**Background**

Steel fabricators cut shapes from whole plates. Thin plate must be cut quickly and thick plate must be cut at all, and few shops have floor or money for two machines. They need one rail-running gantry cutter under numerical control, with a plasma torch and an oxy-fuel torch. We expect to sell 60 a year.

**Goals**

- Cut an area of 2,800 x 6,000 mm with either torch.
- Flame-cut mild steel from 5 to 200 mm thick.
- Raise and lower each torch by 200 mm under power, with 10 kg on each lift. A torch must stay up when power fails.
- Traverse at 10 m/min and position within 0.5 mm per metre.
- Carry a seated operator of 120 kg along with the cut, at the controls, with footing that bears another 120 kg.
- Let the operator, or anyone at either side, stop motion, arc and gas at once.
- Cost no more than 16,000 euros in parts and labour.

**Constraints**

- Everything, including what moves past the track's ends, stays within a bay of 10 x 4.5 m. The machine weighs at most 1,800 kg.
- The buyer's cutting table is 3,100 mm wide and stands on the floor between the rails. The designer names its height.
- Supplies hang from the buyer's festoon on the right: 230 V 16 A, 380 V three-phase, compressed air, oxygen (G1/4 right hand) and fuel gas (G3/8 left hand), both to EN 560. The total load is 7.5 kW.
- It works indoors among sparks and dust. The gantry may run 20 K warmer than the floor.
- The maker is a steel fabricator with a small machine shop. There is no budget for moulds or casting patterns, and its longest milling machine takes 4.5 m.

## Design

**Design decisions**

1. **What has to move.** I estimate 1,000 kg on the rails, plus 240 kg of people. At 1 m/s² that needs 1,240 N, and rolling adds about 240 N, so 1.5 kN along the track. At 10 m/min the energy to stop is 1,240 x 0.167² / 2 = 17 J. Each end has two foam buffers of 150 J.

2. **A bridge, not a cantilever.** Both carriages weigh about 80 kg. A 200 x 260 x 6 box (5.4 x 10⁷ mm⁴) on feet 3,500 apart sags 800 x 3,500³ / (48 x 210,000 x 5.4 x 10⁷) = 0.06 mm. The same box held at one side and reaching over the 3,100 table sags 0.7 mm. A 12 mm wall would double the beam's 148 kg and spend about half of the mass in hand to save 0.03 mm, so it stays at 6.

3. **Track round the table.** Each side has two 4 m lengths of 22 kg/m rail with ground heads, 3,720 apart, on nine pads. The arms inside the trucks are 3,250 apart. The table stands 35 left of the middle, under both torches' fields, with 40 free on the left. The rack lies on the rail's outer side, and one length of it bridges the rail joint.

4. **Only the right rail steers.** A gantry 20 K warmer grows 3,720 x 12 x 10⁻⁶ x 20 = 0.9 mm. Guides on both rails would fight that. Four rollers, 1,420 apart along the track, grip the right rail's head, the outer pair on eccentrics. The left truck floats on flangeless wheels.

5. **Two drives, with sprung pinions.** One drive would have to pull the far side through the frame: 1 kN of inertia at 1.86 m is 1.9 kN·m of skew. So each truck has a 750 W servo, a 30:1 planetary reducer and a 24-tooth module 2 pinion.
   - Force: 2.4 N·m x 30 x 0.94 / 0.024 m = 2.8 kN a side, against 1.5 kN for both.
   - Speed: 10 m/min needs 1,990 rpm of 3,000.
   - Mesh: at a fixed centre distance, 0.9 mm of growth would open 2 x 0.9 x tan 20° = 0.66 mm of backlash, more than the 0.5 mm allowed over a metre. Each reducer therefore hangs on a swinging plate. Its spring gives 54.6 N/mm x 13.4 mm = 730 N, and 730 x 118 / 50 = 1,720 N at the teeth. The drives, limited to 3.8 kN, part them with 1,380 N.
   - The pivot lies on the rack's pitch line, so the driving force has no lever about it.

6. **A second member behind the beam.** Cabinets can't stand on the main beam, because the carriages' hoods sweep over it. A 160 x 160 x 6 member on six cross ties carries them, takes cables inside, and makes a ladder that keeps the trucks square.

7. **One cross drive for two carriages.** A second servo, reducer and amplifier would work against the cost aim. The flame carriage has a 400 W servo (1.5 kN) on the same reducer size, pinion and swinging plate. It tows the plasma carriage by a 35 x 0.2 steel band that runs round a wheel at each beam end. A rigid link would be simpler, but on the band the plasma carriage can be clamped at another distance, or parked. A pull of 120 N stretches the 150 mm between their clamps by 120 x 150 / (200,000 x 7) = 0.01 mm. Both carriages run on size 20 profile rails.

8. **Lifts that stay up.** A 12 x 4 ball screw with a 0.8 N·m gear motor gives about 1.1 kN; 10 kg with slide and ram needs about 140 N. That weight turns the screw with about 0.08 N·m, and I estimate the gearhead's friction at 0.14 N·m. An estimated friction mustn't hold 10 kg over a hand, so each lift motor has a spring-applied brake of 0.2 N·m on its back, which closes when the motor rests or the power fails. To leave the 24 V supply room for the coils, each motor is limited to 2.6 A: 2 x (2.6 + 0.25) + 0.5 for the height controller = 6.2 of 6.5 A. Two guide blocks 64 apart take the torch's moment as a pair of forces.

9. **Torches near hot, tilting plate.** The plasma torch sits in a sprung cup that tips 10 degrees, and three switches report it. Arc voltage sets its height; a capacitive ring does so for the flame torch. I set the table's slats 110 above the floor.

10. **The rider's place.** Seat and tread hang from the right truck on an 80 x 40 x 4 arm. With 1,200 N on the seat and 1,200 N at the tread's far edge, the arm's root carries 1.3 kN·m: 1.32 x 10⁶ / 17,800 = 74 MPa. At the tread's outer corner they also twist it with 0.74 kN·m, or 34 MPa of shear. The same loads tip the truck with 1.8 kN·m about its front wheel, against about 2.3 kN·m from its half of the gantry, 510 kg at 0.46 m. The gantry's weight lies about 0.65 m above the rail and the riders' about 1.0 m, together 0.76 m, so a stop adds 750 kg x 1 m/s² x 0.76 m = 0.6 kN·m, more than that margin. The beam, a closed box that is stiff in twist, would then share the moment with the left truck, but no rider should depend on that. So a steel claw reaches under the rail's head with 2 of play. It is bolted to the striker at the truck's middle, where it clears the end stops.
   - Hardest stop: the drives' limit, 7.6 kN on 1,240 kg, gives 6.1 m/s². The buffers are no harder: 8.6 J each makes at most 16 x √(8.6 / 150) = 3.8 kN.
   - Claw: that stop adds 750 x 6.1 x 0.76 = 3.5 kN·m. The weight falls short by 1.8 + 3.5 - 2.3 = 3.0 kN·m, which the claw, 0.57 m behind the front wheel, makes up with a pull of 5.3 kN.
   - Front wheel: 7.4 + 5.3 = 12.7 kN on two 6205 bearings, which bear 15.6 kN at rest.
   - Arm: with the riders' weight about 0.9 m above it, the stop adds 240 x 6.1 x 0.9 = 1.3 kN·m, or 74 MPa, and their offset from the arm 0.45 kN·m sideways, or 39 MPa. With the twist that makes √(187² + 3 x 34²) = 196 MPa, and S235 yields at 235.
   - Seat: above the brace its two legs, 22 x 3 tubes, carry 0.14 kN·m from the weight. With the sitter's weight an estimated 0.6 m higher, the stop adds 120 x 6.1 x 0.6 = 0.44: 0.58 x 10⁶ / 1,506 = 385 MPa, and S355 yields at 355. The legs need a larger tube.
   - Left truck: with nobody aboard, 7.6 kN on 1,000 kg gives 7.6 m/s². The stop's 510 x 7.6 x 0.65 = 2.5 kN·m then exceeds the weight's 2.3, so it gets the same claw.

11. **Supplies and stops.** Supplies enter on a plate at the right end of the rear member, with a tow eye for the festoon. Trays carry them along its back. A scorched cable could light leaking gas, so a steel divider parts the gas hoses from the cables in the right tray, as far as the last hose's way up. The left drag chain holds the plasma lead; the right one holds gas hoses and the cross motor's cables. Gas has its own vented cabinet. Three stop buttons open one safety relay, which removes the drives' torque, closes the gas valves and ends the arc.

**Making, at 60 a year**

- Trucks, beam feet and carriages: laser-cut S235 plate, welded. The seats for guides, their blocks, the cross rack, drives and feet are milled after welding, so weld distortion is cut away.
- Beam: sawn hollow section, 3,820 long over its welded brackets, so it fits the milling machine.
- Covers and cabinets: 2 mm DC01, laser-cut, bent and powder coated. No moulds.
- Wheels: C45, turned, induction hardened and ground. Pinions: 16MnCr5, hobbed and carburised.
- Lifter and torch holders: aluminium, sawn or laser-cut and machined, or turned.
- Bought: rails, racks, guides, ball screws, servos, reducers, torches, plasma source, controller, chains, valves.

**Assembly and service**

1. Level the pads and anchor them to the floor, since a claw can pull its rail up with 5.3 kN. Clamp the rails, then pin and screw the racks.
2. Build each truck with wheels and drive, and lower it on. Then pass its claw in beneath the truck, slide it along under the rail's head and bolt it to the striker.
3. Bolt on the beam. Once it stands square, ream the dowel holes through foot and cap together.
4. Fit guides, cross rack, band wheels and band.
5. Fit carriages, lifters built aside, and torches.
6. Add guards, hoods, chains, supplies, cabinets, console, seat, truck covers and plasma source.

The outer guide rollers are reset with the truck cover off. Each cross guide block has its own grease nipple.

**Check against the brief**

- Area: length met for either torch, 2,800 x 6,020 between switches. The width has nothing to spare for the switches' spread, so the limit cams must move outward. The two fields lie 290 apart, so only 2,510 of width is common; a full-width plate must be shifted to use both.
- 5 to 200 mm: the torch is rated for it; cuts to be tested. At 5 mm the flame torch must be set about 10 lower in its clamp. Over 200 mm plate the raised plasma nozzle clears by only 3, so its carriage should be parked.
- Lift: 10 kg met, 1.1 kN against 140 N. The 200 mm is only just there between switches; they must move apart a little within the buffers' 206. Holding without power: met by calculation, 0.2 N·m of brake against 0.08; to be tested.
- 10 m/min: met by calculation, 1,990 of 3,000 rpm.
- 0.5 mm per metre: to be tested. The reducer's 5 arcmin is 0.035 mm at the rack, and 20 K lengthens the cross rack by 0.24 mm per metre.
- Operator and footing: met by calculation at the arm, and at the truck in the hardest stop; missed there at the seat's legs; the welds and bolts of arm and claw to be load-tested.
- Stopping: provided at the console and both beam ends; to be tested. Motion doesn't yet stop at once: without torque the gantry coasts about 17 J / 240 N = 70 mm. The safety relay and contactor must let the drives brake before they cut the torque.
- Bay: met, 8.7 x 4.07 m swept of 10 x 4.5.
- Mass: met, about 1,500 of 1,800 kg.
- Table width (3,100 in 3,250), milling length (3,820 of 4,500), warm gantry (0.9 of growth, where the pinion can follow 1.6), supply connections (both EN 560 threads, 230 V inlet, 380 V gland, air plug): met.
- Sparks and dust: to be tested.
- 7.5 kW: met by calculation, with the arc held at 40 A. 120 A at roughly 120 V is 14 kW, so the source is locked at 40 A and needs nozzles for it, which aren't in the parts list yet. At an estimated efficiency of 0.85 it then takes 40 x 120 / 0.85 = 5.6 kW, and with some 0.8 for drives and controls the machine takes 6.4. This leaves thick plate to the flame torch, unless the buyer can allow more.
- Cost: not costed; parts and labour have to be priced against the 16,000 euros before release. The single cross drive, common reducer size, stock rail and absence of moulds serve it.

**Gas in the right drag chain not yet secured**

Gas hoses and power cables share the right drag chain, where a scorched cable could light leaking gas: the chain's own plastic dividers must part them. Its seven lines already take 59 of the 65 inside, so with dividers the chain has to grow wider. The cross rack stands 1 from it and the hood 5; how wide the chain must be, and how far it and the hood must move back, has to be worked out. The model that follows has no dividers in the chain yet, and they hold up its release.

Still open: at a 4.5 kN peak the reducer shaft would see √(4.5² + 1.72²) = 4.8 kN against a rated 4.2, so the drives are limited to 3.8 kN, which brings it to 4.2 with nothing to spare for the mesh spring's tolerance. A lower limit has to be worked out. A trade-off I accept: the lifter boards bear the lift motors' full torque, 2.1 A, only for seconds; lifting takes 0.6 A.

design.py (build123d, millimetres) builds the pieces and their assembly, and ends with product, the parts list, where each made piece names the folder of its shop programs. Its other words: bodies: what moves as one, the first standing still; joins: how the copies of a body hold; joints: a tree, each at 0 in the pose drawn; flexible: thin and springy; stops: copies that meet at the end of a range; couples: gears, screws, belts and cables; cables: drawn only; order: each copy with the way it comes from, and how far; show: about six seconds of the product at work; stands: false if it is held, hung or bolted down; mounted: what a wall, door or bench holds; carries: the load of its use; yearly: how many are made in a year; spec: the ratings, loads, sizes and flows of such a product; drives: what moves each axis; tools: tool points with their payload; tolerances: datums, sizes and fits that matter, by piece. Part 1 of 7:

FILE: design.py
"""Rail-running gantry plate cutter, 2800 x 6000, with a plasma and an oxy-fuel torch."""

import math
from functools import cache

from build123d import *


RIGHT, LEFT, BACK, FRONT, UP, DOWN = (1, 0, 0), (-1, 0, 0), (0, 1, 0), (0, -1, 0), (0, 0, 1), (0, 0, -1)
BOTH = (1, -1)
ON_BASE = (Align.CENTER, Align.CENTER, Align.MIN)
CLEAR = {3: 3.4, 4: 4.5, 5: 5.5, 6: 6.6, 8: 9, 10: 11, 12: 13.5}  # clearance holes, ISO 273
PITCH = {3: 0.5, 4: 0.7, 5: 0.8, 6: 1, 8: 1.25, 10: 1.5, 12: 1.75}
SINK = {5: 11.4, 8: 18}  # countersinks for ISO 10642
SHEET = 2  # covers, hoods and cabinets

Y_RANGE, X_RANGE, LIFT, LIFT_OVERRUN = (-710, 5330), (-540, 2300), 206, 3
LIFTED = (180, 110)  # how far the plasma and the flame torch stand above their lowest place

# Spring pin ISO 8752 for the racks, set with its slot in the line of the load
SPRING_PIN_D = 6  # nominal diameter: that of the drilled hole
SPRING_PIN_L = 30  # length
SPRING_PIN_WALL = 1.2  # wall thickness
SPRING_PIN_CHAMFER = 1.3  # length of the tapered ends
SPRING_PIN_SLOT = 0.72  # slot width, fitted

# Racks and pinions, module 2, 20 degrees
MODULE, PRESSURE, BACKLASH = 2, 20, 0.1
TOOTH = math.pi * MODULE
RACK_L, RACK_W, RACK_HOLE_UP = 160 * TOOTH, 24, 9
RACK_SCREWS = 8  # the stock pattern of a 1 m rack, with a pin hole at each end
RACK_HOLE_PITCH = RACK_L / RACK_SCREWS
RACK_HOLES = [(k + 0.5) * RACK_HOLE_PITCH - RACK_L / 2 for k in range(RACK_SCREWS)]
RACK_PINS, RACK_PIN_D = [s * (RACK_L / 2 - RACK_HOLE_PITCH / 4) for s in BOTH], SPRING_PIN_D  # on the rails both are pinned, against the mesh spring; against the beam's shoulder one takes the thrust
PINION_TEETH, PINION_L, PINION_FACE, PINION_HUB = 24, 38, 25, 38
PINION_R = MODULE * PINION_TEETH / 2
MESH = RACK_W - MODULE + PINION_R  # from the rack's back to the pinion's axis

# Track: x points outward from the rail's middle, y runs from the joint of the two lengths
GAUGE, TRACK_L, TRACK_Y = 3720, 8000, 2550
RAIL_H, RAIL_FOOT, RAIL_HEAD, RAIL_WEB, RAIL_TOE = 94, 94, 51, 11, 8  # light rail 22 kg/m, GB/T 11264
PAD_L, PAD_W, PAD_T, PAD_PITCH, PAD_COUNT = 200, 120, 16, 990, 9
RAIL_TOP = PAD_T + RAIL_H
CLAMP_X, CLAMP_L, CLAMP_W, CLAMP_H, CLAMP_HEEL, CLAMP_BOLT_X = 36, 45, 40, 20, 10, 58
JACKS = [(s * 82, -s * 42) for s in BOTH]
Y_RACKS, Y_RACK_X, Y_RACK_Z = 7, 26, 61
SEAT_L, SEAT_W, SEAT_H, SEAT_T, SEAT_BOLT_Z = Y_RACKS * RACK_L / 2, 40, 25, 6, 46
SEAT_BOLTS = [(k + 0.5) * SEAT_L / Y_RACKS for k in range(Y_RACKS)]
Y_RACK_YS, Y_RACK_HOLE_X = [(k - (Y_RACKS - 1) / 2) * RACK_L for k in range(Y_RACKS)], Y_RACK_X + RACK_HOLE_UP
SEAT_SCREWS, SEAT_PINS = ([y + a for y in Y_RACK_YS for a in holes if y + a > 0] for holes in (RACK_HOLES, RACK_PINS))
SEAT_HOLE_X = Y_RACK_HOLE_X - RAIL_WEB / 2
SEAT_PIN_HOLES = [(SEAT_HOLE_X, s * (y - SEAT_L / 2)) for s in BOTH for y in SEAT_PINS]  # for either half of the track
STOP_L, STOP_W, STOP_H, STOP_Z, STOP_BOLTS, STOP_BUFFER_X = 100, 70, 50, 60, (45, 85), 45
STOP_REBATE = (22, 5)  # width and depth; it lets the stop in between the rail's head and foot
TRAVEL_BUFFER, BUFFER, SMALL_BUFFER = (50, 50, 10, 25), (20, 20, 6, 6), (15, 15, 4, 6)  # diameter, height, stud, its length
STRIKER_L, STRIKER_W, STRIKER_H, STRIKER_X, STEP_L, STEP_Z = 120, 50, 40, -52, 280, 87
CLAW_L, CLAW_X, CLAW_Z = 100, (STRIKER_X + STRIKER_W / 2, -9), (51, 83, 88.4)  # its top lies 2 under the rail's head, along the slope there
CLAW_SCREWS = [(y, STEP_Z - STRIKER_H / 2) for y in (-30, 30)]
STOP_Y = (Y_RANGE[1] - Y_RANGE[0] + STRIKER_L) / 2 + TRAVEL_BUFFER[1]
SWITCH_L, SWITCH_W, SWITCH_T, SWITCH_HOLES = 32, 16, 12, (-10, 10)

# Trucks: x points outward from the rail's middle, y runs from the truck's middle
TRUCK_Y, TRUCK_L, TRUCK_Z0, TRUCK_Z1, PLATE = 240, 1600, 105, 475, 8
TRUCK_IN, TRUCK_OUT, COVER_X, COVER_Z = -185, -35, 138, 390
TRUCK_MID, TRUCK_ROOM = (TRUCK_IN + TRUCK_OUT) / 2, TRUCK_OUT - TRUCK_IN - 2 * PLATE
TRUCK_END = TRUCK_L / 2 - PLATE
PEDESTAL_Y0, PEDESTAL_Y1, PEDESTAL_Z, CAP_T, CAP_LIP = -250, 390, 744, 16, 25
FLOOR_L, FLOOR_HOLES = 1240, [(45, s * 165) for s in BOTH]
SLOPE = math.degrees(math.atan2(TRUCK_Z1 - COVER_Z, COVER_X - TRUCK_OUT))
ON_SLOPE = (math.sin(math.radians(SLOPE)), 0, math.cos(math.radians(SLOPE)))
COVER_TOP_SCREW, COVER_LOW_SCREW, COVER_SIDE_SCREWS, RIBS = 25, 125, (175, 360), (-480, -160, 160, 480)
WHEEL_D, WHEEL_W, WHEEL_Y, WHEEL_LIP = 120, 40, 570, 4
WHEEL_Z = RAIL_TOP + WHEEL_D / 2
B6205, B6204, B6000, B608 = (25, 33.6, 52, 15), (20, 28.6, 47, 14), (10, 15.1, 26, 8), (8, 12.5, 22, 7)  # bore, inner ring, outside, width
LR204 = (20, 28.6, 52, 14)  # a track roller, with a thick outer ring
AXLE_COLLAR, AXLE_SEAT_X = 32, WHEEL_LIP - WHEEL_W / 2
AXLE_X0, AXLE_X1 = TRUCK_IN + 0.5, AXLE_SEAT_X + 2 * B6205[3] - 0.5
ROLLER_Y, ROLLER_Z, ROLLER_COLLAR, ECCENTRIC, BUSH_BORE, BUSH_FLATS = 710, 95, 10, 1, 8.2, 24
CAP_D, CAP_H = 26, 5  # the disc that holds a roller's inner ring
ROLLER_X = (RAIL_HEAD + LR204[2]) / 2
ROLLER_PLATE_Z, ROLLER_PLATE_T, ROLLER_PLATE_W = ROLLER_Z + LR204[3] + ROLLER_COLLAR, 12, 60
WIPER_W, WIPER_H, WIPER_T, WIPER_PLATE_T, WIPER_SCREWS = 70, 45, 5, 3, [(s * 22, 30) for s in BOTH]
WINDOW_Z, WINDOW_D = 330, 70

# Rack drives: x points away from the rack, the reducer's face lies on z = 0
DRIVE_DROP = 53  # down to the underside of rack and pinion
Y_DRIVE_X, Y_DRIVE_Z = Y_RACK_X + MESH, Y_RACK_Z + DRIVE_DROP
BASE_T, BASE_X, BASE_HOLE, SWING_SHOULDER, SWING_THREAD = 10, 56, 86, 12, 13
SWING_T = SWING_SHOULDER - 0.1  # the plate swings freely under its shoulder screws
GUARD_Z = -DRIVE_DROP - 10
GUARD_W, GUARD_SCREWS, GUARD_PATH = 68, (-22, 22), [(BASE_X, BASE_T), (BASE_X, -22), (30, GUARD_Z), (-24, GUARD_Z)]
PIVOT = (-PINION_R, -50)  # on the rack's pitch line, so that the driving force has no lever about it
KEEPER, KEEPER_SLOT, TAIL_Y, TAIL_X0, TAIL_X1 = (28, 46), (17, 10.5), 68, -12, -2  # the slot leaves the pinion 1.6 each way
SPRING_NOTCH_X = TAIL_X1 - 5  # the spring follows the tail over its whole swing, clear of the plate above it
LUG_X0, LUG_X1, LUG_W, LUG_H = -37, -23, 18, 13
MESH_SPRING = {"wire": 3.6, "outer": 18, "active_coils": 10.5, "free_length": 68.4, "fitted_length": 55}  # 730 N, 1720 N at the teeth; the peak force of 3800 N parts them with 1380 N
REDUCER_D, REDUCER_L, REDUCER_PILOT, REDUCER_PCD, REDUCER_SHAFT, RATIO = 80, 110, 60, 70, 20, 30
SERVO_750 = (80, 70, 90, 19, 125, 5)  # flange, pilot, bolt circle, shaft, length, screw
SERVO_400 = (60, 50, 70, 14, 100, 4)
HUB_SCREW = (15.5, 5, 95)  # where the head of the screw sits that clamps the motor's shaft
KEY_W, KEY_L, KEY_Z, KEY_SEAT, KEY_TOP = 6, 28, PINION_L / 2 - DRIVE_DROP, 6.5, 12.8  # DIN 6885 on a shaft of 20

# Beam
BEAM_L, BEAM_D, BEAM_H, BEAM_WALL, BEAM_R, FOOT_T = 3560, 200, 260, 6, 10, 15
BEAM_Z0 = PEDESTAL_Z + CAP_T + FOOT_T
BEAM_Z1, BEAM_ZM, BEAM_END, END_T = BEAM_Z0 + BEAM_H, 916, BEAM_L / 2, 6
END_X = BEAM_END + END_T
DUCT, DUCT_WALL, DUCT_Y = 160, 6, 520  # the beam's rear member, which also carries the cables
DUCT_TOP = BEAM_Z0 + DUCT
TIE, TIE_WALL, TIES = 100, 4, (450, 1050, 1650)
PEDESTAL_X = GAUGE / 2 + TRUCK_MID
FOOT_BOLTS = [(s * 40, y) for s in BOTH for y in (-21, 235, 405, 614)]
FOOT_DOWELS, DROP_HOLES, CABLE_HOLE = [(0, 262), (0, 378)], (-30, 8), 30
GUIDE_L, GUIDE_ZS, GUIDE_SEAT_W, GUIDE_SEAT_T, GUIDE_PITCH = 3400, (BEAM_ZM - 90, BEAM_ZM + 90), 30, 8, 60
GUIDE_SHOULDER = 3  # each guide is set against it
GUIDE_HOLES = [k * GUIDE_PITCH for k in range(-28, 29)]
GUIDE_SEATS = 3  # lengths of flat bar, welded end to end under each guide
GUIDE_SEAT_L = len(GUIDE_HOLES) * GUIDE_PITCH / GUIDE_SEATS
GUIDE_20 = dict(w=20, h=17.5, waist=14.6, hole=6, head=9.5, sink=8.5, top=30, gap=4.6, wide=44, long=77.5, steel=50.5, along=36, across=32, screw=5, deep=7)
GUIDE_15 = dict(w=15, h=15, waist=11, hole=4.5, head=7.5, sink=5.3, top=28, gap=4.3, wide=34, long=61.4, steel=39.4, along=26, across=26, screw=4, deep=5)
NIPPLE_AT, NIPPLE_THREAD = (GUIDE_20["long"] / 2, 0, 23.5), 5  # M6 x 0.75, in the end cap of a size 20 block
X_RACKS, X_RACK_X, X_RACK_Z = 3, 90, 1007  # behind the beam
LEDGE_W, LEDGE_H, LEDGE_T, LEDGE_BACK, LEDGE_PINS = 25, 20, 12, 6, [(RACK_PINS[0], RACK_HOLE_UP)]
X_RACK_Y = BEAM_D + LEDGE_BACK
BAND_W, BAND_T, BAND_WHEEL_X, BAND_R, BAND_WHEEL_W, BAND_RIM = 35, 0.2, 1880, 40, 42, 3
BRACKET_Z, BRACKET_T = BEAM_ZM + 24, 12
JACK_BLOCK, JACK_LUG_T, JACK_GAP, JACK_SCREW_L = 20, 12, 16, 45  # 1.6 N m on a jack screw gives each run of the band 500 N; 10 K changes that by 70
BOX_X0, BOX_X1, BOX_Y0, BOX_Y1, BOX_Z0, BOX_H = 1715, 1960, -75, 60, 818, 210
BOX_SCREWS = [(76, BOX_Z0 + BOX_H / 2 + s * 75) for s in BOTH]
SIDE_Y0, SIDE_Y1, POST_L = BOX_Y1 + 1, 650, 110
SIDE_X, SIDE_YM = END_X + POST_L, (SIDE_Y0 + SIDE_Y1) / 2
SIDE_POSTS = [(SIDE_YM + s * 215, z) for s in BOTH for z in (810, 900)]
SIDE_STOP = (END_X + 60, BEAM_Z0 + 80)
X_STOP_L, X_STOP_H, X_STOP_D, X_STOP_Z, X_BUFFER_Y = 40, 40, 50, 870, -40
CAM_L, CAM_W, CAM_H, CAM_SINK, CAM_Y, CAM_SCREWS = 60, 20, 10, 5.5, 100, (-18, 18)  # passes 3 under the switch
TRAY_L, TRAY_H, TRAY_PLAY = 1590, 45, 2
CHAIN_Y, CHAIN_W, CHAIN_H, CHAIN_R, CHAIN_LINK, CHAIN_SIDE, CHAIN_FIXED = 272, 82, 50, 100, 50, 8.5, 250
CHAIN_INSIDE = 35
CHAIN_LOOPS, CHAIN_TONGUE, CHAIN_SCREWS = (-1600, 700), 45, [(22, s * 22) for s in BOTH]
CHAIN_Z = DUCT_TOP + SHEET + CHAIN_H / 2 + CHAIN_R
LIGHT_AT, LIGHT_POLE, LIGHT_D, LIGHT_BASE, LIGHT_TIER, LIGHT_PCD = (-1752, 165), 295, 50, 130, 58, 42

# Supplies: the buyer's festoon runs outside the right rail and ends on a plate at the rear beam's end; places on it are (y, z)
SUPPLY_X, SUPPLY_Y1, SUPPLY_Z0, SUPPLY_Z1, SUPPLY_TOP_Z0, TOW_EYE = 1778, 1000, 715, 905, 790, (975, 880)
GAS_PORTS, LOW_PORTS = ([(y, z) for y in (715, 760, 805)] for z in (795, 745))  # oxygen, fuel, oxygen; the source's air, mains and work lead
OXYGEN_NOSE, FUEL_NOSE, AIR_NOSE = 13.2, 16.7, 12  # EN 560: G1/4 right hand and G3/8 left hand; a quick coupling's plug
ISOLATOR_AT, ISOLATOR_W, ISOLATOR_H, ISOLATOR_D, ISOLATOR_TABS = (895, 810), 90, 170, 80, (-53, 53)
GLAND_D, GLAND_THREAD, GLAND_H = 25, 8, 30  # M25 x 1.5
SUPPLY_TRAY_L, SUPPLY_TRAY_X1, SUPPLY_TRAY_Z = 1500, 1400, 795
DIVIDER_L, DIVIDER_LANE = 870, 35  # between gas hoses and cables, as far as the last hose's way up

# Carriages: x runs from the carriage's middle
CARRIAGE_XS, CARRIAGE_W, CARRIAGE_T, CARRIAGE_Z0, CARRIAGE_H = (-1060, -770), 160, 10, 615, 700
CARRIAGE_Y = -GUIDE_SEAT_T - GUIDE_20["top"]  # its back
CARRIAGE_STEP, CARRIAGE_STEP_Z = 2, GUIDE_ZS[1] + GUIDE_20["wide"] / 2  # the back is milled up to a shoulder that sits on the upper blocks
DECK_Y0 = CARRIAGE_Y + CARRIAGE_STEP
CARRIAGE_Z1, RUNNER_XS = CARRIAGE_Z0 + CARRIAGE_H, (-40, 40)
BAND_Y = CARRIAGE_Y + BAND_R
JAW_X, JAW_SCREW, JAW_W, JAW_T, HAND_SCREW_L, HAND_SCREW_D, KNOB_STUD = 70, 25, 16, 10, 125, 12, 10
X_DRIVE_Y, X_DRIVE_Z = X_RACK_Y + MESH, X_RACK_Z + DRIVE_DROP
DECK_W, DECK_Y1, DECK_TOP = CARRIAGE_W - 2 * SHEET - 0.4, X_DRIVE_Y + BASE_X, X_DRIVE_Z + BASE_T
HOOD_Y1, HOOD_Z0, HOOD_BEVEL, HOOD_SCREWS, HOSE_HOLE = 320, 1046, 60, (0, 160), (28, 5)
HOSE_HOLE_D, HOOD_TOP_SCREW, HOOD_TAB_L, HOOD_TAB_H = 44, (-11, 1286), 35, 20
IGNITION_AT, IGNITION_W, IGNITION_L, IGNITION_H, IGNITION_TABS = (-42, 45), 40, 70, 30, (-42, 42)
CHAIN_ANGLE, CHAIN_ANGLE_T = 50, 5
X_STOPS = [CARRIAGE_XS[0] + X_RANGE[0] - CARRIAGE_W / 2 - BUFFER[1] - X_STOP_L / 2, CARRIAGE_XS[1] + X_RANGE[1] + CARRIAGE_W / 2 + BUFFER[1] + X_STOP_L / 2]
CAM_XS = [CARRIAGE_XS[0] + X_RANGE[0] - 10, CARRIAGE_XS[1] + X_RANGE[1] + 10]

# Lifters: the back lies on y = 0, the foot on z = 0
LIFTER_W, LIFTER_D, LIFTER_WALL, CHANNEL_D = 120, 95, 8, 62
SHELF_W = LIFTER_W - 2 * LIFTER_WALL - 0.05  # milled shelves in a milled channel keep the ball screw in line with the guide
SHELVES = {"foot": (0, 12), "bearing": (374, 20), "motor": (436, 8), "top": (CARRIAGE_H - 12, 12)}  # underside, thickness
SHELF_SCREWS, COVER_SCREW_XS, LIFTER_BOLTS = (-18, -32, -80), (-25, 25), [(s * 44, z) for s in BOTH for z in (40, 660)]
SCREW_AT, RAM_AT, Z_GUIDE_X, Z_BUFFER_AT, Z_WIRE_AT = (-28, -54), (0, -66), 26, (34, -62), (-10, -20)
Z_GUIDE_L, Z_GUIDE_Z, Z_GUIDE_HOLES = 340, 193, [(k + 0.5) * GUIDE_PITCH for k in range(-3, 3)]
SLIDE_W, SLIDE_D, SLIDE_H, RAM_SCREW_Z = 92, 46, 126, 60
SLIDE_RUNNERS = [SLIDE_H / 2 + s * 32 for s in BOTH]  # two blocks take the torch's moment as a pair of forces
SLIDE_Y, SLIDE_LOW = -LIFTER_WALL - GUIDE_15["top"], SHELVES["foot"][1] + SMALL_BUFFER[1]
FLAG_X, FLAG_D, FLAG_H = -10, 16, 13  # steel, on the slide's back; it passes 3 over the limit switches
Z_SWITCH_ZS = [SLIDE_LOW + SLIDE_H / 2 + up + s * (FLAG_D / 2 - LIFT_OVERRUN) for up, s in ((0, -1), (LIFT, 1))]
LEAD, NUT_D, NUT_PCD, NUT_FLANGE = 4, 24, 32, 10  # ball screw 12 x 4
NIP = 0.2  # the fixed bearings stand proud of their seat, so that the retainer clamps them
FIXED_TOP = sum(SHELVES["bearing"]) + NIP
FIXED_Z = FIXED_TOP - 2 * B6000[3]
COUPLING_SCREWS = (4, 21)
RETAINER_T, RETAINER_SCREWS, COUPLING_Z, MOTOR_PCD, MOTOR_BOSS = 3, (-20, 20), SHELVES["motor"][0] - 28, 32, 25
LIFT_MOTOR_L, BRAKE_D, BRAKE_L = 108.5, 36, 28  # the brake sits on the motor's back, under the board
RAM_D, RAM_L, RAM_SPIGOT, RAM_SPIGOT_L = 30, 290, 16, 15
LIFTER_WIRE = (25, 505)
LIFTER_BOARD, LIFTER_BOARD_Z, RELAY_BOARD, BOARD_T, BOARD_EDGE, STANDOFF_L = (80, 60), 620, (170, 90), 1.6, 5, 10
LIFTER_PLUGS = {"cabinet": (12, 23), "motor": (-24, -22), "lower limit": (-12, -22), "upper limit": (0, -22), "X limit": (12, -22), "torch": (24.5, -22)}
RELAY_XS = [19 * (k - 3.5) for k in range(8)]  # two lamps and a spare, plasma start, ignition, three valves
RELAY_PLUGS = {"supply": (-55, 36), "commands": (-3, 36), "lamps": (RELAY_XS[1], -36), **{name: (x, -36) for name, x in zip(("plasma", "igniter", "valve 1", "valve 2", "valve 3"), RELAY_XS[3:])}}
EYE_Z, EYE_X, EYE_WIRE, EYE_R, EYE_STEM, EYE_ANGLE = 465, -10, 5, 20, 70, 300

# Torch holders: the ram's end lies at the origin
REACH, ARM_W, ARM_T, EAR_L, EAR_W, EAR_SCREW, SLIT = 126, 50, 20, 38, 26, 27, 3
DISC_D, DISC_BORE, CUP_D, CUP_H, CUP_FLANGE, CUP_PCD, CUP_SCREW_Z = 124, 60, 60, 75, 10, 98, 58
CUP_POST_L, CUP_HOLE, CUP_WASHER = 50, 16, (8.4, 24, 2)  # the cup tips 10 degrees, 46 at the nozzle, before a post meets its hole
CUP_SPRING = {"wire": 1.4, "outer": 13, "active_coils": 10, "free_length": 51, "fitted_length": CUP_POST_L - CUP_FLANGE - CUP_WASHER[2]}  # 3 x 28 N
TOUCH_L, TOUCH_GAP = 35, 1  # three barrel switches under the cup open when it lifts by 1 more
PLASMA_D, PLASMA_L, PLASMA_TIP, FLAME_D, FLAME_L, FLAME_TIP = 35, 350, -242, 32, 375, -222  # machine torch barrels of 35 and 32
RAM_SEAT, TORCH_SEAT = RAM_D + 0.02, FLAME_D + 0.02
PROBE_Z, PROBE_T, PROBE_X, PROBE_ROD, INLET_R = -120, 16, 38, 10, 13
HEAD_Y, HEAD_W, HEAD_L, HEAD_H, HEAD_SCREWS = -63, 36, 56, 22, (-20, 20)  # the sensing ring's amplifier
INLET_THREADS = [(12, 1.25), (16, 1.5), (12, 1.25)]  # oxygen right hand, fuel gas left hand, so that no hose fits the wrong gas

# Cabinets: the origin lies under the middle of the front
CABINET_XS, CABINET_Y, CABINET_W, CABINET_D, CABINET_H, CABINET_FLOOR, RETURN = (20, 770), 420, 600, 260, 685, 5, 25
CABINET_BOLTS = [(s * 260, DUCT_Y - CABINET_Y + t * 45) for s in BOTH for t in BOTH]
CABINET_DROPS = [(x, DUCT_Y - CABINET_Y + 30) for x in (-205, -165, -125)]
DOOR_SCREWS = [(14 - CABINET_W / 2, z) for z in (40, CABINET_H / 2, CABINET_H - 40)]
HINGE_D, HINGE_L, HINGE_PIN, HINGE_LIFT, HINGE_X, HINGE_ZS = 12, 60, 7, 22, 292, (110, CABINET_H - 110)
DOOR_X0, DOOR_X1, DOOR_GAP, GASKET_T, SILL_H = 2 - CABINET_W / 2, HINGE_X - HINGE_D / 2, 4, 6, 20  # the foam is squeezed by a third
FILTER_W, FILTER_T, MAT_W, MAT_T, EXIT_AT = 130, 12, 100, 8, (-150, 130)
OUTLET_Z, OUTLETS, OUTLET_SLOT, INLET_AT = 30, (-120, 80), (80, 26), (150, 218)
EARTH_X, EARTH_Y, DOOR_EARTH_Z, PANEL_EARTH, BEAM_EARTH_Y, CLINCH_HOLE = 60, 218, 190, (120, 110), 100, 5.4
EARTH_WAYS = [14 * (k - 2.5) for k in range(6)]  # one conductor in each
BAR_XS, BAR_T, PANEL_W, PANEL_H, PANEL_Z, PANEL_T = (-255, 255), 12, 540, 580, 370, 4
PANEL_Y = SHEET + BAR_T + PANEL_T
PANEL_SCREWS = [(x, PANEL_Z + z) for x in BAR_XS for z in (-270, 0, 270)]
UNITS = {  # on the mounting panel: width, height, depth, and where the middle of each lies
    "Servo drive": (60, 170, 160, [(x, 550) for x in (-200, -120, -40)]),
    "Power supply": (97, 159, 30, [(x, 550) for x in (70, 180)]),
    "Mains filter": (60, 90, 45, [(-200, 190)]),
    "Earth bar": (14, 90, 12, [(190, 190)]),
}
DIN_Z, DIN_L, RELAY_BOARD_AT, FAN_AT, FAN_HOLES = 360, 440, (0, 190), (130, 560), 105
DIN_UNITS = {"Circuit breaker": (36, 80, 70, (170,)), "Control breaker": (36, 80, 70, (130, 90)), "Contactor": (45, 77, 86, (35,)), "Safety relay": (22.5, 99, 110, (-10,)), "Terminal strip": (170, 70, 60, (-115,))}
GAS_XS, GAUGE_Z, GAUGE_PCD, KNOB_Z, REGULATOR_SCREWS = (-210, 0, 210), 541, 75, 398, (-30, 30)
VALVE_XS, VALVE_Y, VALVE_SCREWS, VALVE_FOOT = (-70, 20, 100, 175), 140, (-22, 22), 4  # preheat oxygen, fuel, cutting oxygen, pilot flame
GAS_INLET_Y, GAS_OUTLET, GAS_OUTLET_D = 203, (60, 50), 50  # the hoses rise clear of the supply tray's divider

# Console: the origin lies on the post, under the floor
POST_Y, POST_D, POST_WALL, POST_H, FLANGE_D, FLANGE_T, FLANGE_PCD, SWIVEL = -465, 76, 4, 380, 140, 10, 112, -22
CONSOLE_W, CONSOLE_H, CONSOLE_BACK, CONSOLE_FLOOR = 390, 765, 215, 8
CONSOLE_TOP, CONSOLE_KNEE, CONSOLE_LIP = (-40, CONSOLE_H), (-90, 180), (-175, 115)
CNC_W, CNC_H, CNC_DOWN = 300, 480, 295
CNC_SCREWS = [(s * (CNC_W / 2 - 8), t * (CNC_H / 2 - 20)) for s in BOTH for t in BOTH]
DESK_W, DESK_D, DESK_STOP_X, BUTTON_XS = 370, 88, -70, (-145, -112, 0, 40, 80, 120)
DESK_SCREWS = [(s * (DESK_W / 2 - 8), t * 25) for s in BOTH for t in BOTH]
THC_W, THC_H, THC_D, THC_Z, THC_SCREWS = 225, 50, 80, 55, (-122, 122)
CONSOLE_DOOR_SCREWS = [(s * (CONSOLE_W / 2 - 12), z) for s in BOTH for z in (40, CONSOLE_H / 2, CONSOLE_H - 40)]

# Riding platform and seat
ARM_FLANGE_Y, ARM_FLANGE_L, ARM_FLANGE_H, OUTRIGGER_Z, OUTRIGGER_H, TUBE_W, TUBE_WALL = -450, 190, 146, 228, 80, 40, 4
PLUG_HEAD, PLUG_DEEP, PLUG_SQUEEZE = 3, 10, 0.3
ARM_BOLTS = [(x, s * 57) for x in (-72, 0, 72) for s in BOTH]
TREAD_Y0, TREAD_Y1, TREAD_X1, TREAD_T, BEARERS = -1200, -720, 2060, 4, (-1180, -890, -740)
OUTRIGGER_X = GAUGE / 2 + TRUCK_IN - FLANGE_T - TUBE_W / 2
TREAD_Z = OUTRIGGER_Z + OUTRIGGER_H / 2 + TREAD_T
CHAIR_X, CHAIR_Y, CHAIR_W, CHAIR_TUBE, CHAIR_WALL, CHAIR_BEND = 1850, -840, 340, 22, 3, 140
LEG_L, LEG_LEAN, BACK_L, BACK_LEAN, LEG_SUNK = 456, 18, 280, 46, 12
BRACE_UP, BRACE_LEAN, BRACE_FOOT = 100, 22, 95
CUSHION_Y, CUSHION_Z, CUSHION_D, CUSHION_T, PAN_T = -150, 380, 310, 60, 3
CUSHION_SCREWS = [(s * 70, t * 70) for s in BOTH for t in BOTH]
BACK_PAD, BACK_SCREWS = (200, 125, 40), [(s * 50, -45) for s in BOTH]

# Plasma source, on an arm behind the left truck: its front lies on x = 0
SOURCE_AT, SOURCE_L, SOURCE_W, SOURCE_H, SOURCE_FOOT, BEZEL, SOURCE_SHELF_T = (-1820, 1245), 660, 370, 498, 12, 60, 4
SOURCE_ARM_Z, SOURCE_ARM_L = 308, 590  # the shelf passes over all that the torches can lift over
SOURCE_Z = SOURCE_ARM_Z + OUTRIGGER_H / 2 + SOURCE_SHELF_T
SOCKET_Z, SOCKETS, LOUVRE_Z, DIALS_Z, DIALS_W, DIALS_H = 40, (-100, 0, 100), 195, 320, 300, 180
SOURCE_FEET = [(x, s * 140) for x in (100, 570) for s in BOTH]


def aim(point, way):
    """A place at point whose z points along way."""
    return Plane(point, z_dir=way).location


def back(way):
    return tuple(-v for v in way)


def ring(diameter, count=4, first=45):
    """Points on a bolt circle."""
    angles = [math.radians(first + k * 360 / count) for k in range(count)]
    return [(diameter / 2 * math.cos(a), diameter / 2 * math.sin(a)) for a in angles]


def at_x(x, points):
    return [(x, y, z) for y, z in points]


def at_y(y, points):
    return [(x, y, z) for x, z in points]


def at_z(z, points, centre=(0, 0)):
    return [(centre[0] + x, centre[1] + y, z) for x, y in points]


def drill(points, way, d, depth):
    """Holes in the part that is being built, from each point along way."""
    with Locations(*[aim(p, way) for p in points]):
        Cylinder(d / 2, depth, align=ON_BASE, mode=Mode.SUBTRACT)


def boss(points, way, d, height):
    with Locations(*[aim(p, way) for p in points]):
        Cylinder(d / 2, height, align=ON_BASE)


def block(x0, x1, y0, y1, z0, z1, mode=Mode.ADD):
    with Locations(((x0 + x1) / 2, (y0 + y1) / 2, (z0 + z1) / 2)):
        Box(abs(x1 - x0), abs(y1 - y0), abs(z1 - z0), mode=mode)


def outline(points):
    """A sketch through points; a third number rounds that corner."""
    with BuildSketch() as sketch:
        with BuildLine():
            Polyline([p[:2] for p in points], close=True)
        make_face()
        for x, y, r in (p for p in points if len(p) > 2):
            fillet(sketch.vertices().sort_by_distance((x, y, 0))[0], r)
    return sketch.sketch


def folded(path, t, r=None):
    """The section of a bent sheet: t thick to the left of path, with bends of inside radius r."""
    r, spots = r or t, [Vector(*p) for p in path]
    runs = [(b - a).normalized() for a, b in zip(spots, spots[1:])]
    lefts = [Vector(-v.Y, v.X) for v in runs]
    near, far = [path[0]], [tuple(spots[0] + lefts[0] * t)[:2]]
    for p, a, b, run in zip(spots[1:], lefts, lefts[1:], runs[1:]):
        q, turns_left = p + (a + b) * (t / (1 + a.dot(b))), a.dot(run) > 0
        near.append((p.X, p.Y, r + t if turns_left else r))
        far.append((q.X, q.Y, r if turns_left else r + t))
    return outline([*near, path[-1], tuple(spots[-1] + lefts[-1] * t)[:2], *far[::-1]])


def turned(profile):
    """A solid of revolution about z, from (radius, z) points."""
    with BuildPart() as part:
        revolve(Plane.XZ * outline(profile), Axis.Z)
    return part.part


def box_section(w, h, wall, r):
    with BuildSketch() as sketch:
        RectangleRounded(w, h, r)
        RectangleRounded(w - 2 * wall, h - 2 * wall, r - wall, mode=Mode.SUBTRACT)
    return sketch.sketch


def down_slope(s, y, above=0):
    """A point s down the sloping top of the truck's cover."""
    return (TRUCK_OUT + s * ON_SLOPE[2] + above * ON_SLOPE[0], y, TRUCK_Z1 - s * ON_SLOPE[0] + above * ON_SLOPE[2])


# Standard parts
CAP_HEAD = {3: (5.5, 2.5), 4: (7, 3), 5: (8.5, 4), 6: (10, 5), 8: (13, 6), 10: (16, 8), 12: (18, 10)}  # head, key
BUTTON_HEAD = {3: (5.7, 2), 4: (7.6, 2.5), 5: (9.5, 3), 6: (10.5, 4), 8: (14, 5)}


def hexagon(across, z0, z1, mode=Mode.ADD):
    extrude(Plane.XY.offset(z0) * Face(Wire.make_polygon([(*p, 0) for p in ring(across / math.cos(math.pi / 6), 6, 0)])), amount=z1 - z0, dir=UP, mode=mode)


@cache
def make_screw(standard, d, length):
    shank = [(0, -length), (d / 2 - 0.4, -length), (d / 2, 0.4 - length)]
    with BuildPart() as screw:
        if standard == "ISO4762":
            head, key = CAP_HEAD[d]
            add(turned([*shank, (d / 2, 0), (head / 2, 0), (head / 2, 0.9 * d), (head / 2 - 0.1 * d, d), (0, d)]))
            hexagon(key, 0.45 * d, d, Mode.SUBTRACT)
        elif standard == "ISO7380":
            head, key = BUTTON_HEAD[d]
            add(turned([*shank, (d / 2, 0), (head / 2, 0), (head / 2, 0.08 * d), (0.45 * head, 0.22 * d), (0.62 * key, 0.55 * d), (0, 0.55 * d)]))
            hexagon(key, 0.2 * d, d, Mode.SUBTRACT)
        elif standard == "ISO10642":
            add(turned([*shank, (d / 2, -0.62 * d), (1.12 * d, 0), (0, 0)]))
            hexagon(0.6 * d, -0.44 * d, 0, Mode.SUBTRACT)
        elif standard == "ISO4017":
            add(turned([*shank, (d / 2, 0), (0, 0)]))
            hexagon(CAP_HEAD[d][0], 0, 0.64 * d)
        else:
            add(turned([*shank, (d / 2, 0), (0, 0)]))
            hexagon(d / 2, -0.6 * d, 0, Mode.SUBTRACT)
    return screw.part


@cache
def make_shoulder_screw(d, length, thread, thread_l):  # ISO 7379
    head, high, r = d + 5 + (d > 8), 0.7 * d, d / 2 - 0.015
    with BuildPart() as screw:
        add(turned([(0, -length - thread_l), (thread / 2, -length - thread_l), (thread / 2, -length), (r, -length), (r, 0), (head / 2, 0), (head / 2, high), (0, high)]))
        hexagon(d / 2, high / 2, high, Mode.SUBTRACT)
    return screw.part


@cache
def make_nut(d, across, high):
    with BuildPart() as nut:
        hexagon(across, 0, high)
        drill([(0, 0, 0)], UP, d, high)
    return nut.part


@cache
def make_ring(bore, outside, high):
    with BuildPart() as part:
        Cylinder(outside / 2, high, align=ON_BASE)
        Hole(bore / 2)
    return part.part


def make_inner_ring(size):
    return make_ring(size[0], size[1], size[3])


def make_outer_ring(size):
    return make_ring(size[1] + 0.1, size[2], size[3])


def make_spring(spring):
    return make_ring(spring["outer"] - 2 * spring["wire"], spring["outer"], spring["fitted_length"])


@cache
def make_circlip(groove, t):  # DIN 472
    with BuildPart() as clip:
        Cylinder(groove / 2, t, align=ON_BASE)
        Hole(groove / 2 - 4.5)
        block(0, groove, -5, 5, 0, t, Mode.SUBTRACT)
        drill(at_z(0, [ring(groove - 5.5, 1, s * 18)[0] for s in BOTH]), UP, 2, t)
    return clip.part


@cache
def make_clinch_nut():  # M4, for sheet from 1.4
    shank = CLINCH_HOLE / 2 + 0.05
    return turned([(2, -1.4), (shank, -1.4), (shank, 0), (3.95, 0), (3.95, 2), (2, 2)])


@cache
def make_dowel(d):  # ISO 2338, 30 long
    r, lead = d / 2, d / 10
    return turned([(0, 0), (r - lead, 0), (r, lead), (r, 30 - lead), (r - lead, 30), (0, 30)])


def make_spring_pin_pin():
    with BuildPart() as pin:
        with Locations((0, 0, -SPRING_PIN_L / 2)):
            Cylinder(SPRING_PIN_D / 2, SPRING_PIN_L)
            chamfer(pin.edges().filter_by(GeomType.CIRCLE), SPRING_PIN_CHAMFER, 0.5 * SPRING_PIN_WALL)
            Cylinder(SPRING_PIN_D / 2 - SPRING_PIN_WALL, SPRING_PIN_L, mode=Mode.SUBTRACT)
        with Locations((0, -SPRING_PIN_D / 2, -SPRING_PIN_L / 2)):
            Box(SPRING_PIN_SLOT, SPRING_PIN_D, SPRING_PIN_L, mode=Mode.SUBTRACT)
    return pin.part


def make_flange_nut():  # DIN 6923, M6
    with BuildPart() as nut:
        add(turned([(0, 0), (7.1, 0), (7.1, 1.1), (4.5, 2.2), (0, 2.2)]))
        hexagon(10, 0, 6)
        drill([(0, 0, 0)], UP, 6, 6)
    return nut.part


def make_gland():
    r = GLAND_D / 2
    with BuildPart() as gland:
        add(turned([(0, -GLAND_THREAD), (r, -GLAND_THREAD), (r, GLAND_H, 3), (0, GLAND_H)]))
        hexagon(29, 0, 4)
        hexagon(29, 10, GLAND_H - 6)
        drill([(0, 0, GLAND_H)], DOWN, 17, GLAND_H + GLAND_THREAD)
    return gland.part


def make_grease_nipple():  # DIN 71412
    with BuildPart() as nipple:
        add(turned([(0, -NIPPLE_THREAD), (3, -NIPPLE_THREAD), (3, 0), (2.2, 0), (2.2, 6), (3.25, 7.5), (3.25, 9), (2, 11), (0, 11)]))
        hexagon(8, 0, 3)
    return nipple.part


@cache
def make_standoff(d, across, length, stud, deep):
    with BuildPart() as post:
        hexagon(across, 0, length)
        boss([(0, 0, 0)], DOWN, d, stud)
        drill([(0, 0, length)], DOWN, d, deep)
    return post.part


@cache
def make_buffer(d, high, stud, stud_l):
    return turned([(0, -stud_l), (stud / 2, -stud_l), (stud / 2, 0), (d / 2, 0), (d / 2, high, 2), (0, high)])


@cache
def make_cable_bush(hole, length, bore=None):
    squeeze = 1.5 if bore else 0.2  # one that closes round its cable also seals its hole
    r, lead_in = hole / 2 + squeeze, squeeze + 0.8
    inside = bore / 2 if bore else r - 2
    return turned([(inside, 1.5), (r + 2, 1.5), (r + 2, 0), (r, 0), (r, lead_in - length), (r - lead_in, -length), (inside, -length)])


@cache
def make_proximity_switch():
    with BuildPart() as switch:
        Box(SWITCH_L, SWITCH_W, SWITCH_T, align=ON_BASE)
        chamfer(switch.edges().filter_by(Axis.Z), 1.5)
        drill([(x, 0, 0) for x in SWITCH_HOLES], UP, CLEAR[3], SWITCH_T)
    return switch.part


def guide_section(g, play):
    w, n, h = g["w"] / 2 + play, g["waist"] / 2 + play, g["h"]
    half = [(w, -play), (w, 0.45 * h), (n, 0.58 * h), (n, 0.68 * h), (w, 0.8 * h), (w, 0.95 * h + play), (w - 0.05 * h, h + play)]
    return Plane.YZ * outline(half + [(-y, z) for y, z in half[::-1]])


def runner_holes(g):
    return [(s * g["along"] / 2, t * g["across"] / 2) for s in BOTH for t in BOTH]


def make_guide_rail(g, length, holes):
    with BuildPart() as rail:
        extrude(guide_section(g, 0), amount=length / 2, both=True)
        with Locations(*[(x, 0, g["h"]) for x in holes]):
            CounterBoreHole(g["hole"] / 2, g["head"] / 2, g["sink"], g["h"])
    return rail.part


def make_runner(g):
    with BuildPart() as runner:
        block(-g["steel"] / 2, g["steel"] / 2, -g["wide"] / 2, g["wide"] / 2, g["gap"], g["top"])
        chamfer(runner.edges().filter_by(Axis.X).group_by(Axis.Z)[-1], 0.6)
        block(-g["long"] / 2, g["long"] / 2, 0.6 - g["wide"] / 2, g["wide"] / 2 - 0.6, g["gap"], g["top"] - 1.2)  # end caps with their seals
        extrude(guide_section(g, 0.15), amount=g["long"], both=True, mode=Mode.SUBTRACT)
        drill(at_z(g["top"], runner_holes(g)), DOWN, g["screw"], g["deep"])
        if g is GUIDE_20:
            drill([NIPPLE_AT], LEFT, 6, NIPPLE_THREAD + 2)
    return runner.part


# Track
RAIL_HOLES = {6: [(y, SEAT_BOLT_Z - PAD_T) for y in SEAT_BOLTS], 10: [(STOP_Y + y, STOP_Z - PAD_T) for y in STOP_BOLTS]}


def make_rail():
    half = [(RAIL_FOOT / 2, 0), (RAIL_FOOT / 2, RAIL_TOE), (CLAMP_X - 1, RAIL_TOE), (RAIL_WEB / 2, 16, 4), (RAIL_WEB / 2, 68, 4), (RAIL_HEAD / 2, 74), (RAIL_HEAD / 2, RAIL_H, 2)]
    with BuildPart() as rail:
        extrude(Plane.XZ * outline(half + [(-p[0], *p[1:]) for p in half[::-1]]), amount=TRACK_L / 2, dir=BACK)
        chamfer(rail.edges().group_by(Axis.Z)[-1].filter_by(Axis.X), 0.5)  # so that the wheels don't chip the joint
        for d, points in RAIL_HOLES.items():
            drill(at_x(RAIL_WEB / 2, points), LEFT, d, RAIL_WEB)
    return rail.part


def make_rail_pad():
    with BuildPart() as pad:
        with BuildSketch():
            RectangleRounded(PAD_L, PAD_W, 4)
        extrude(amount=PAD_T)
        drill(at_z(0, [(s * CLAMP_BOLT_X, 0) for s in BOTH] + JACKS), UP, 10, PAD_T)
        drill(at_z(0, [(x, -y) for x, y in JACKS]), UP, 14, PAD_T)  # for the floor anchors M12
    return pad.part


def make_rail_clamp():
    with BuildPart() as clamp:
        block(0, CLAMP_L, -CLAMP_W / 2, CLAMP_W / 2, 0, CLAMP_H)
        block(0, CLAMP_L - CLAMP_HEEL, -CLAMP_W / 2, CLAMP_W / 2, 0, RAIL_TOE, Mode.SUBTRACT)
        drill([(CLAMP_BOLT_X - CLAMP_X, 0, 0)], UP, CLEAR[10], CLAMP_H)
    return clamp.part


def make_rack_seat():
    with BuildPart() as seat:
        extrude(Plane.XZ * outline([(0, 0), (SEAT_W, 0), (SEAT_W, -SEAT_T), (SEAT_T, -SEAT_T), (SEAT_T, -SEAT_H), (0, -SEAT_H)]), amount=SEAT_L / 2, both=True)
        drill(at_x(0, [(y - SEAT_L / 2, SEAT_BOLT_Z - Y_RACK_Z) for y in SEAT_BOLTS]), RIGHT, 7.5, SEAT_T)
        drill([(SEAT_HOLE_X, y - SEAT_L / 2, 0) for y in SEAT_SCREWS], DOWN, 6, SEAT_T)
        drill(at_z(0, SEAT_PIN_HOLES), DOWN, RACK_PIN_D, SEAT_T)
    return seat.part


def make_rack():
    flank, root = math.tan(math.radians(PRESSURE)), RACK_W - 2.25 * MODULE
    low, high = TOOTH / 4 - 1.25 * MODULE * flank, TOOTH / 4 + MODULE * flank
    tooth = [(low, root), (high, RACK_W), (TOOTH - high, RACK_W), (TOOTH - low, root)]
    teeth = [(k * TOOTH + x - RACK_L / 2, 0, z) for k in range(round(RACK_L / TOOTH)) for x, z in tooth]
    with BuildPart() as rack:
        extrude(Face(Wire.make_polygon([(-RACK_L / 2, 0, 0), (-RACK_L / 2, 0, root), *teeth, (RACK_L / 2, 0, root), (RACK_L / 2, 0, 0)])).moved(Pos(0, -RACK_W / 2)), amount=RACK_W, dir=BACK)
        drill(at_y(RACK_W / 2, [(x, RACK_HOLE_UP) for x in RACK_HOLES]), FRONT, 7, RACK_W)
        drill(at_y(RACK_W / 2, [(x, RACK_HOLE_UP) for x in RACK_PINS]), FRONT, RACK_PIN_D, RACK_W)
    return rack.part


def make_end_stop():
    wide, deep = STOP_REBATE
    with BuildPart() as stop:
        block(0, STOP_W, 0, STOP_L, -STOP_H / 2, STOP_H / 2)
        for s in BOTH:
            block(0, wide, 0, STOP_L, s * STOP_H / 2, s * (STOP_H / 2 - deep), Mode.SUBTRACT)
        drill([(0, y, 0) for y in STOP_BOLTS], RIGHT, CLEAR[10], STOP_W)
        drill([(STOP_BUFFER_X, 0, 0)], BACK, TRAVEL_BUFFER[2], TRAVEL_BUFFER[3] + 3)
    return stop.part


# Trucks
def truck_side(underside):
    top = [(TRUCK_END, TRUCK_Z1), (PEDESTAL_Y1, TRUCK_Z1), (PEDESTAL_Y1, PEDESTAL_Z), (PEDESTAL_Y0, PEDESTAL_Z), (PEDESTAL_Y0, TRUCK_Z1), (-TRUCK_END, TRUCK_Z1)]
    return Plane.YZ * outline([(-y, z) for y, z in underside[::-1]] + underside + top)


def side_plate(arm_y, arm_z):
    with BuildPart() as side:
        extrude(truck_side([(TRUCK_END, TRUCK_Z0)]), amount=PLATE / 2, both=True)
        drill(at_x(-PLATE / 2, [(s * WHEEL_Y, WHEEL_Z) for s in BOTH]), RIGHT, B6205[0], PLATE)
        drill(at_x(-PLATE / 2, [(arm_y + y, arm_z + z) for y, z in ARM_BOLTS]), RIGHT, 8, PLATE)
    return side.part


def make_seat_side():
    return side_plate(ARM_FLANGE_Y - TRUCK_Y, OUTRIGGER_Z)


def make_source_side():
    return side_plate(TRUCK_Y - ARM_FLANGE_Y, SOURCE_ARM_Z)


Y_SWITCH = ((STEP_L - SWITCH_L) / 2 - 4, STEP_Z + SWITCH_W / 2 + 1)


def make_truck_web():  # under the cover
    near, far, notch = ROLLER_Y - ROLLER_PLATE_W / 2 - 0.2, ROLLER_Y + ROLLER_PLATE_W / 2 + 0.2, ROLLER_PLATE_Z + ROLLER_PLATE_T
    step = [(STEP_L / 2, STEP_Z), (STEP_L / 2, TRUCK_Z0)]  # carries the striker and the travel switches
    with BuildPart() as web:
        extrude(truck_side(step + [(near, TRUCK_Z0), (near, notch), (far, notch), (far, TRUCK_Z0), (TRUCK_END, TRUCK_Z0)]), amount=PLATE / 2, both=True)
        drill(at_x(-PLATE / 2, [(s * WHEEL_Y, WHEEL_Z) for s in BOTH]), RIGHT, B6205[0], PLATE)
        drill([(-PLATE / 2, 0, WINDOW_Z)], RIGHT, WINDOW_D, PLATE)
        drill(at_x(-PLATE / 2, [(s * Y_SWITCH[0] + y, Y_SWITCH[1]) for s in BOTH for y in SWITCH_HOLES]), RIGHT, 3, PLATE)
    return web.part


def make_striker():  # meets the buffers with its whole end
    with BuildPart() as striker:
        Box(STRIKER_W, STRIKER_L, STRIKER_H, align=ON_BASE)
        drill([(-STRIKER_W / 2, y, STRIKER_H / 2) for y, _ in CLAW_SCREWS], RIGHT, CLEAR[10], STRIKER_W)
    return striker.part


def make_rail_claw():  # keeps the truck down when a hard stop tips it
    (x0, x1), (low, inner, outer) = CLAW_X, CLAW_Z
    with BuildPart() as claw:
        extrude(Plane.XZ * outline([(x0, low), (x1, low), (x1, inner), (x0, outer)]), amount=CLAW_L / 2, both=True)
        drill(at_x(x0, CLAW_SCREWS), RIGHT, 10, x1 - x0)
    return claw.part


def truck_strip(y0, y1, *holes):
    """A strip between the truck's side and web; holes: (points, diameter)."""
    with BuildPart() as strip:
        block(-TRUCK_ROOM / 2, TRUCK_ROOM / 2, y0, y1, 0, PLATE)
        for points, d in holes:
            drill(at_z(0, points), UP, d, PLATE)
    return strip.part


def make_truck_floor():
    return truck_strip(-FLOOR_L / 2, FLOOR_L / 2, (FLOOR_HOLES, 14))


def make_front_deck():
    return truck_strip(-TRUCK_END, PEDESTAL_Y0)


def make_console_deck():
    y = POST_Y - TRUCK_Y
    return truck_strip(-TRUCK_END, PEDESTAL_Y0, ([(0, y)], 50), ([(a, y + b) for a, b in ring(FLANGE_PCD)], 8))


def make_rear_deck():
    return truck_strip(PEDESTAL_Y1, TRUCK_END)


def make_pedestal_wall():
    return truck_strip(0, PEDESTAL_Z - TRUCK_Z1 + PLATE)


def joint_plate(t, bolt):
    """The pedestal's cap and the beam's foot share one outline."""
    y0, y1 = TRUCK_Y + PEDESTAL_Y0 - CAP_LIP, TRUCK_Y + PEDESTAL_Y1
    with BuildPart() as plate:
        block(TRUCK_IN - TRUCK_MID, TRUCK_OUT - TRUCK_MID, y0, y1, 0, t)
        with BuildSketch():
            with Locations((0, DUCT_Y)):
                SlotOverall(100, 40)
        extrude(amount=t, mode=Mode.SUBTRACT)
        drill(at_z(0, FOOT_BOLTS), UP, bolt, t)
        drill(at_z(0, FOOT_DOWELS), UP, 10, t)
    return plate.part


def make_pedestal_cap():
    return joint_plate(CAP_T, 12)


def cover_screws(y):
    """Where the cover is screwed to a nose at y, and which way each screw's head looks."""
    return [(down_slope(s, y), ON_SLOPE) for s in (COVER_TOP_SCREW, COVER_LOW_SCREW)] + [((COVER_X, y, z), RIGHT) for z in COVER_SIDE_SCREWS]


COVER_SCREWS = [screw for s in BOTH for screw in cover_screws(s * (TRUCK_L - PLATE) / 2)] + [cover_screws(y)[0] for y in RIBS]


def make_nose():
    notch = RAIL_HEAD / 2 + 6
    with BuildPart() as nose:
        shape = [(TRUCK_IN, TRUCK_Z0), (-notch, TRUCK_Z0), (-notch, RAIL_TOP + 7), (notch, RAIL_TOP + 7), (notch, TRUCK_Z0), (COVER_X, TRUCK_Z0), (COVER_X, COVER_Z, 4), (TRUCK_OUT, TRUCK_Z1), (TRUCK_IN, TRUCK_Z1)]
        extrude(Plane.XZ * outline(shape), amount=PLATE / 2, both=True)
        drill(at_y(-PLATE / 2, [(x, RAIL_TOP + z) for x, z in WIPER_SCREWS]), BACK, 5, PLATE)
        for point, way in cover_screws(0):
            drill([point], back(way), 4, 10)
    return nose.part


def make_cover_rib():
    with BuildPart() as rib:
        tip = down_slope(55, 0)
        extrude(Plane.XZ * outline([(TRUCK_OUT, TRUCK_Z1), (TRUCK_OUT, TRUCK_Z1 - 70), (tip[0], tip[2] - 15), (tip[0], tip[2])]), amount=PLATE / 2, both=True)
        drill([down_slope(COVER_TOP_SCREW, 0)], back(ON_SLOPE), 4, 10)
    return rib.part


def make_truck_cover():
    with BuildPart() as cover:
        top = down_slope(5, 0)
        extrude(Plane.XZ * folded([(top[0], top[2]), (COVER_X, COVER_Z), (COVER_X, TRUCK_Z0)], SHEET), amount=TRUCK_L / 2, both=True)
        for point, way in COVER_SCREWS:
            drill([point], way, 5, SHEET)
    return cover.part


def make_roller_plate():
    with BuildPart() as plate:
        x0, x1, y = TRUCK_IN + PLATE, ROLLER_X + 22, ROLLER_PLATE_W / 2
        extrude(outline([(x0, -y), (x1, -y, 15), (x1, y, 15), (x0, y)]), amount=ROLLER_PLATE_T, dir=UP)
        drill([(s * ROLLER_X, 0, 0) for s in BOTH], UP, 8, ROLLER_PLATE_T)
    return plate.part


def bush_profile(collar):
    r, low = B6204[0] / 2, 0.5
    return [(0, low), (r - 0.5, low), (r, low + 0.5), (r, B6204[3]), (14, B6204[3]), (14, B6204[3] + collar), (0, B6204[3] + collar)]


def make_roller_bush(collar=ROLLER_COLLAR, offset=0):
    with BuildPart() as bush:
        add(turned(bush_profile(collar)))
        drill([(0, offset, 0)], UP, BUSH_BORE, B6204[3] + collar)
        if offset:
            for s in BOTH:  # spanner flats
                block(s * BUSH_FLATS / 2, s * 15, -15, 15, B6204[3] + 1.5, B6204[3] + collar, Mode.SUBTRACT)
    return bush.part


def make_roller_cap():
    r, sink, hole = CAP_D / 2, SINK[8] / 2, CLEAR[8] / 2
    return turned([(hole, 0), (r, 0), (r, CAP_H - 1), (r - 1, CAP_H), (sink, CAP_H), (hole, CAP_H - sink + hole)])


def make_eccentric_bush():
    return make_roller_bush(offset=ECCENTRIC)


def make_band_axle():
    return make_roller_bush(collar=BRACKET_Z - BEAM_ZM - B6204[3] / 2)


WHEEL_GROOVE = (55, WHEEL_LIP + 2 * B6205[3], 2.15)  # DIN 472, 52 x 2: diameter, start, width

def make_wheel():
    r, seat, (groove, z, wide) = WHEEL_D / 2, B6205[2] / 2, WHEEL_GROOVE
    bore = [(seat + 1, WHEEL_W), (seat, WHEEL_W - 1), (seat, z + wide), (groove / 2, z + wide), (groove / 2, z), (seat, z), (seat, WHEEL_LIP), (seat - 3, WHEEL_LIP), (seat - 3, 0)]
    return turned([(r - 1, 0), (r, 1), (r, WHEEL_W - 1), (r - 1, WHEEL_W), *bore])


def make_axle():
    r, collar = B6205[0] / 2, AXLE_COLLAR / 2
    shank = r - 0.01  # g6 in the reamed plates
    with BuildPart() as axle:
        add(turned([(0, AXLE_X0), (shank - 1, AXLE_X0), (shank, AXLE_X0 + 1), (shank, TRUCK_OUT), (collar, TRUCK_OUT), (collar, AXLE_SEAT_X), (r, AXLE_SEAT_X), (r, AXLE_X1 - 1), (r - 1, AXLE_X1), (0, AXLE_X1)]))
        drill([(0, 0, AXLE_X0)], UP, 10, 21)
        drill([(0, 0, AXLE_X1)], DOWN, 10, 21)
    return axle.part
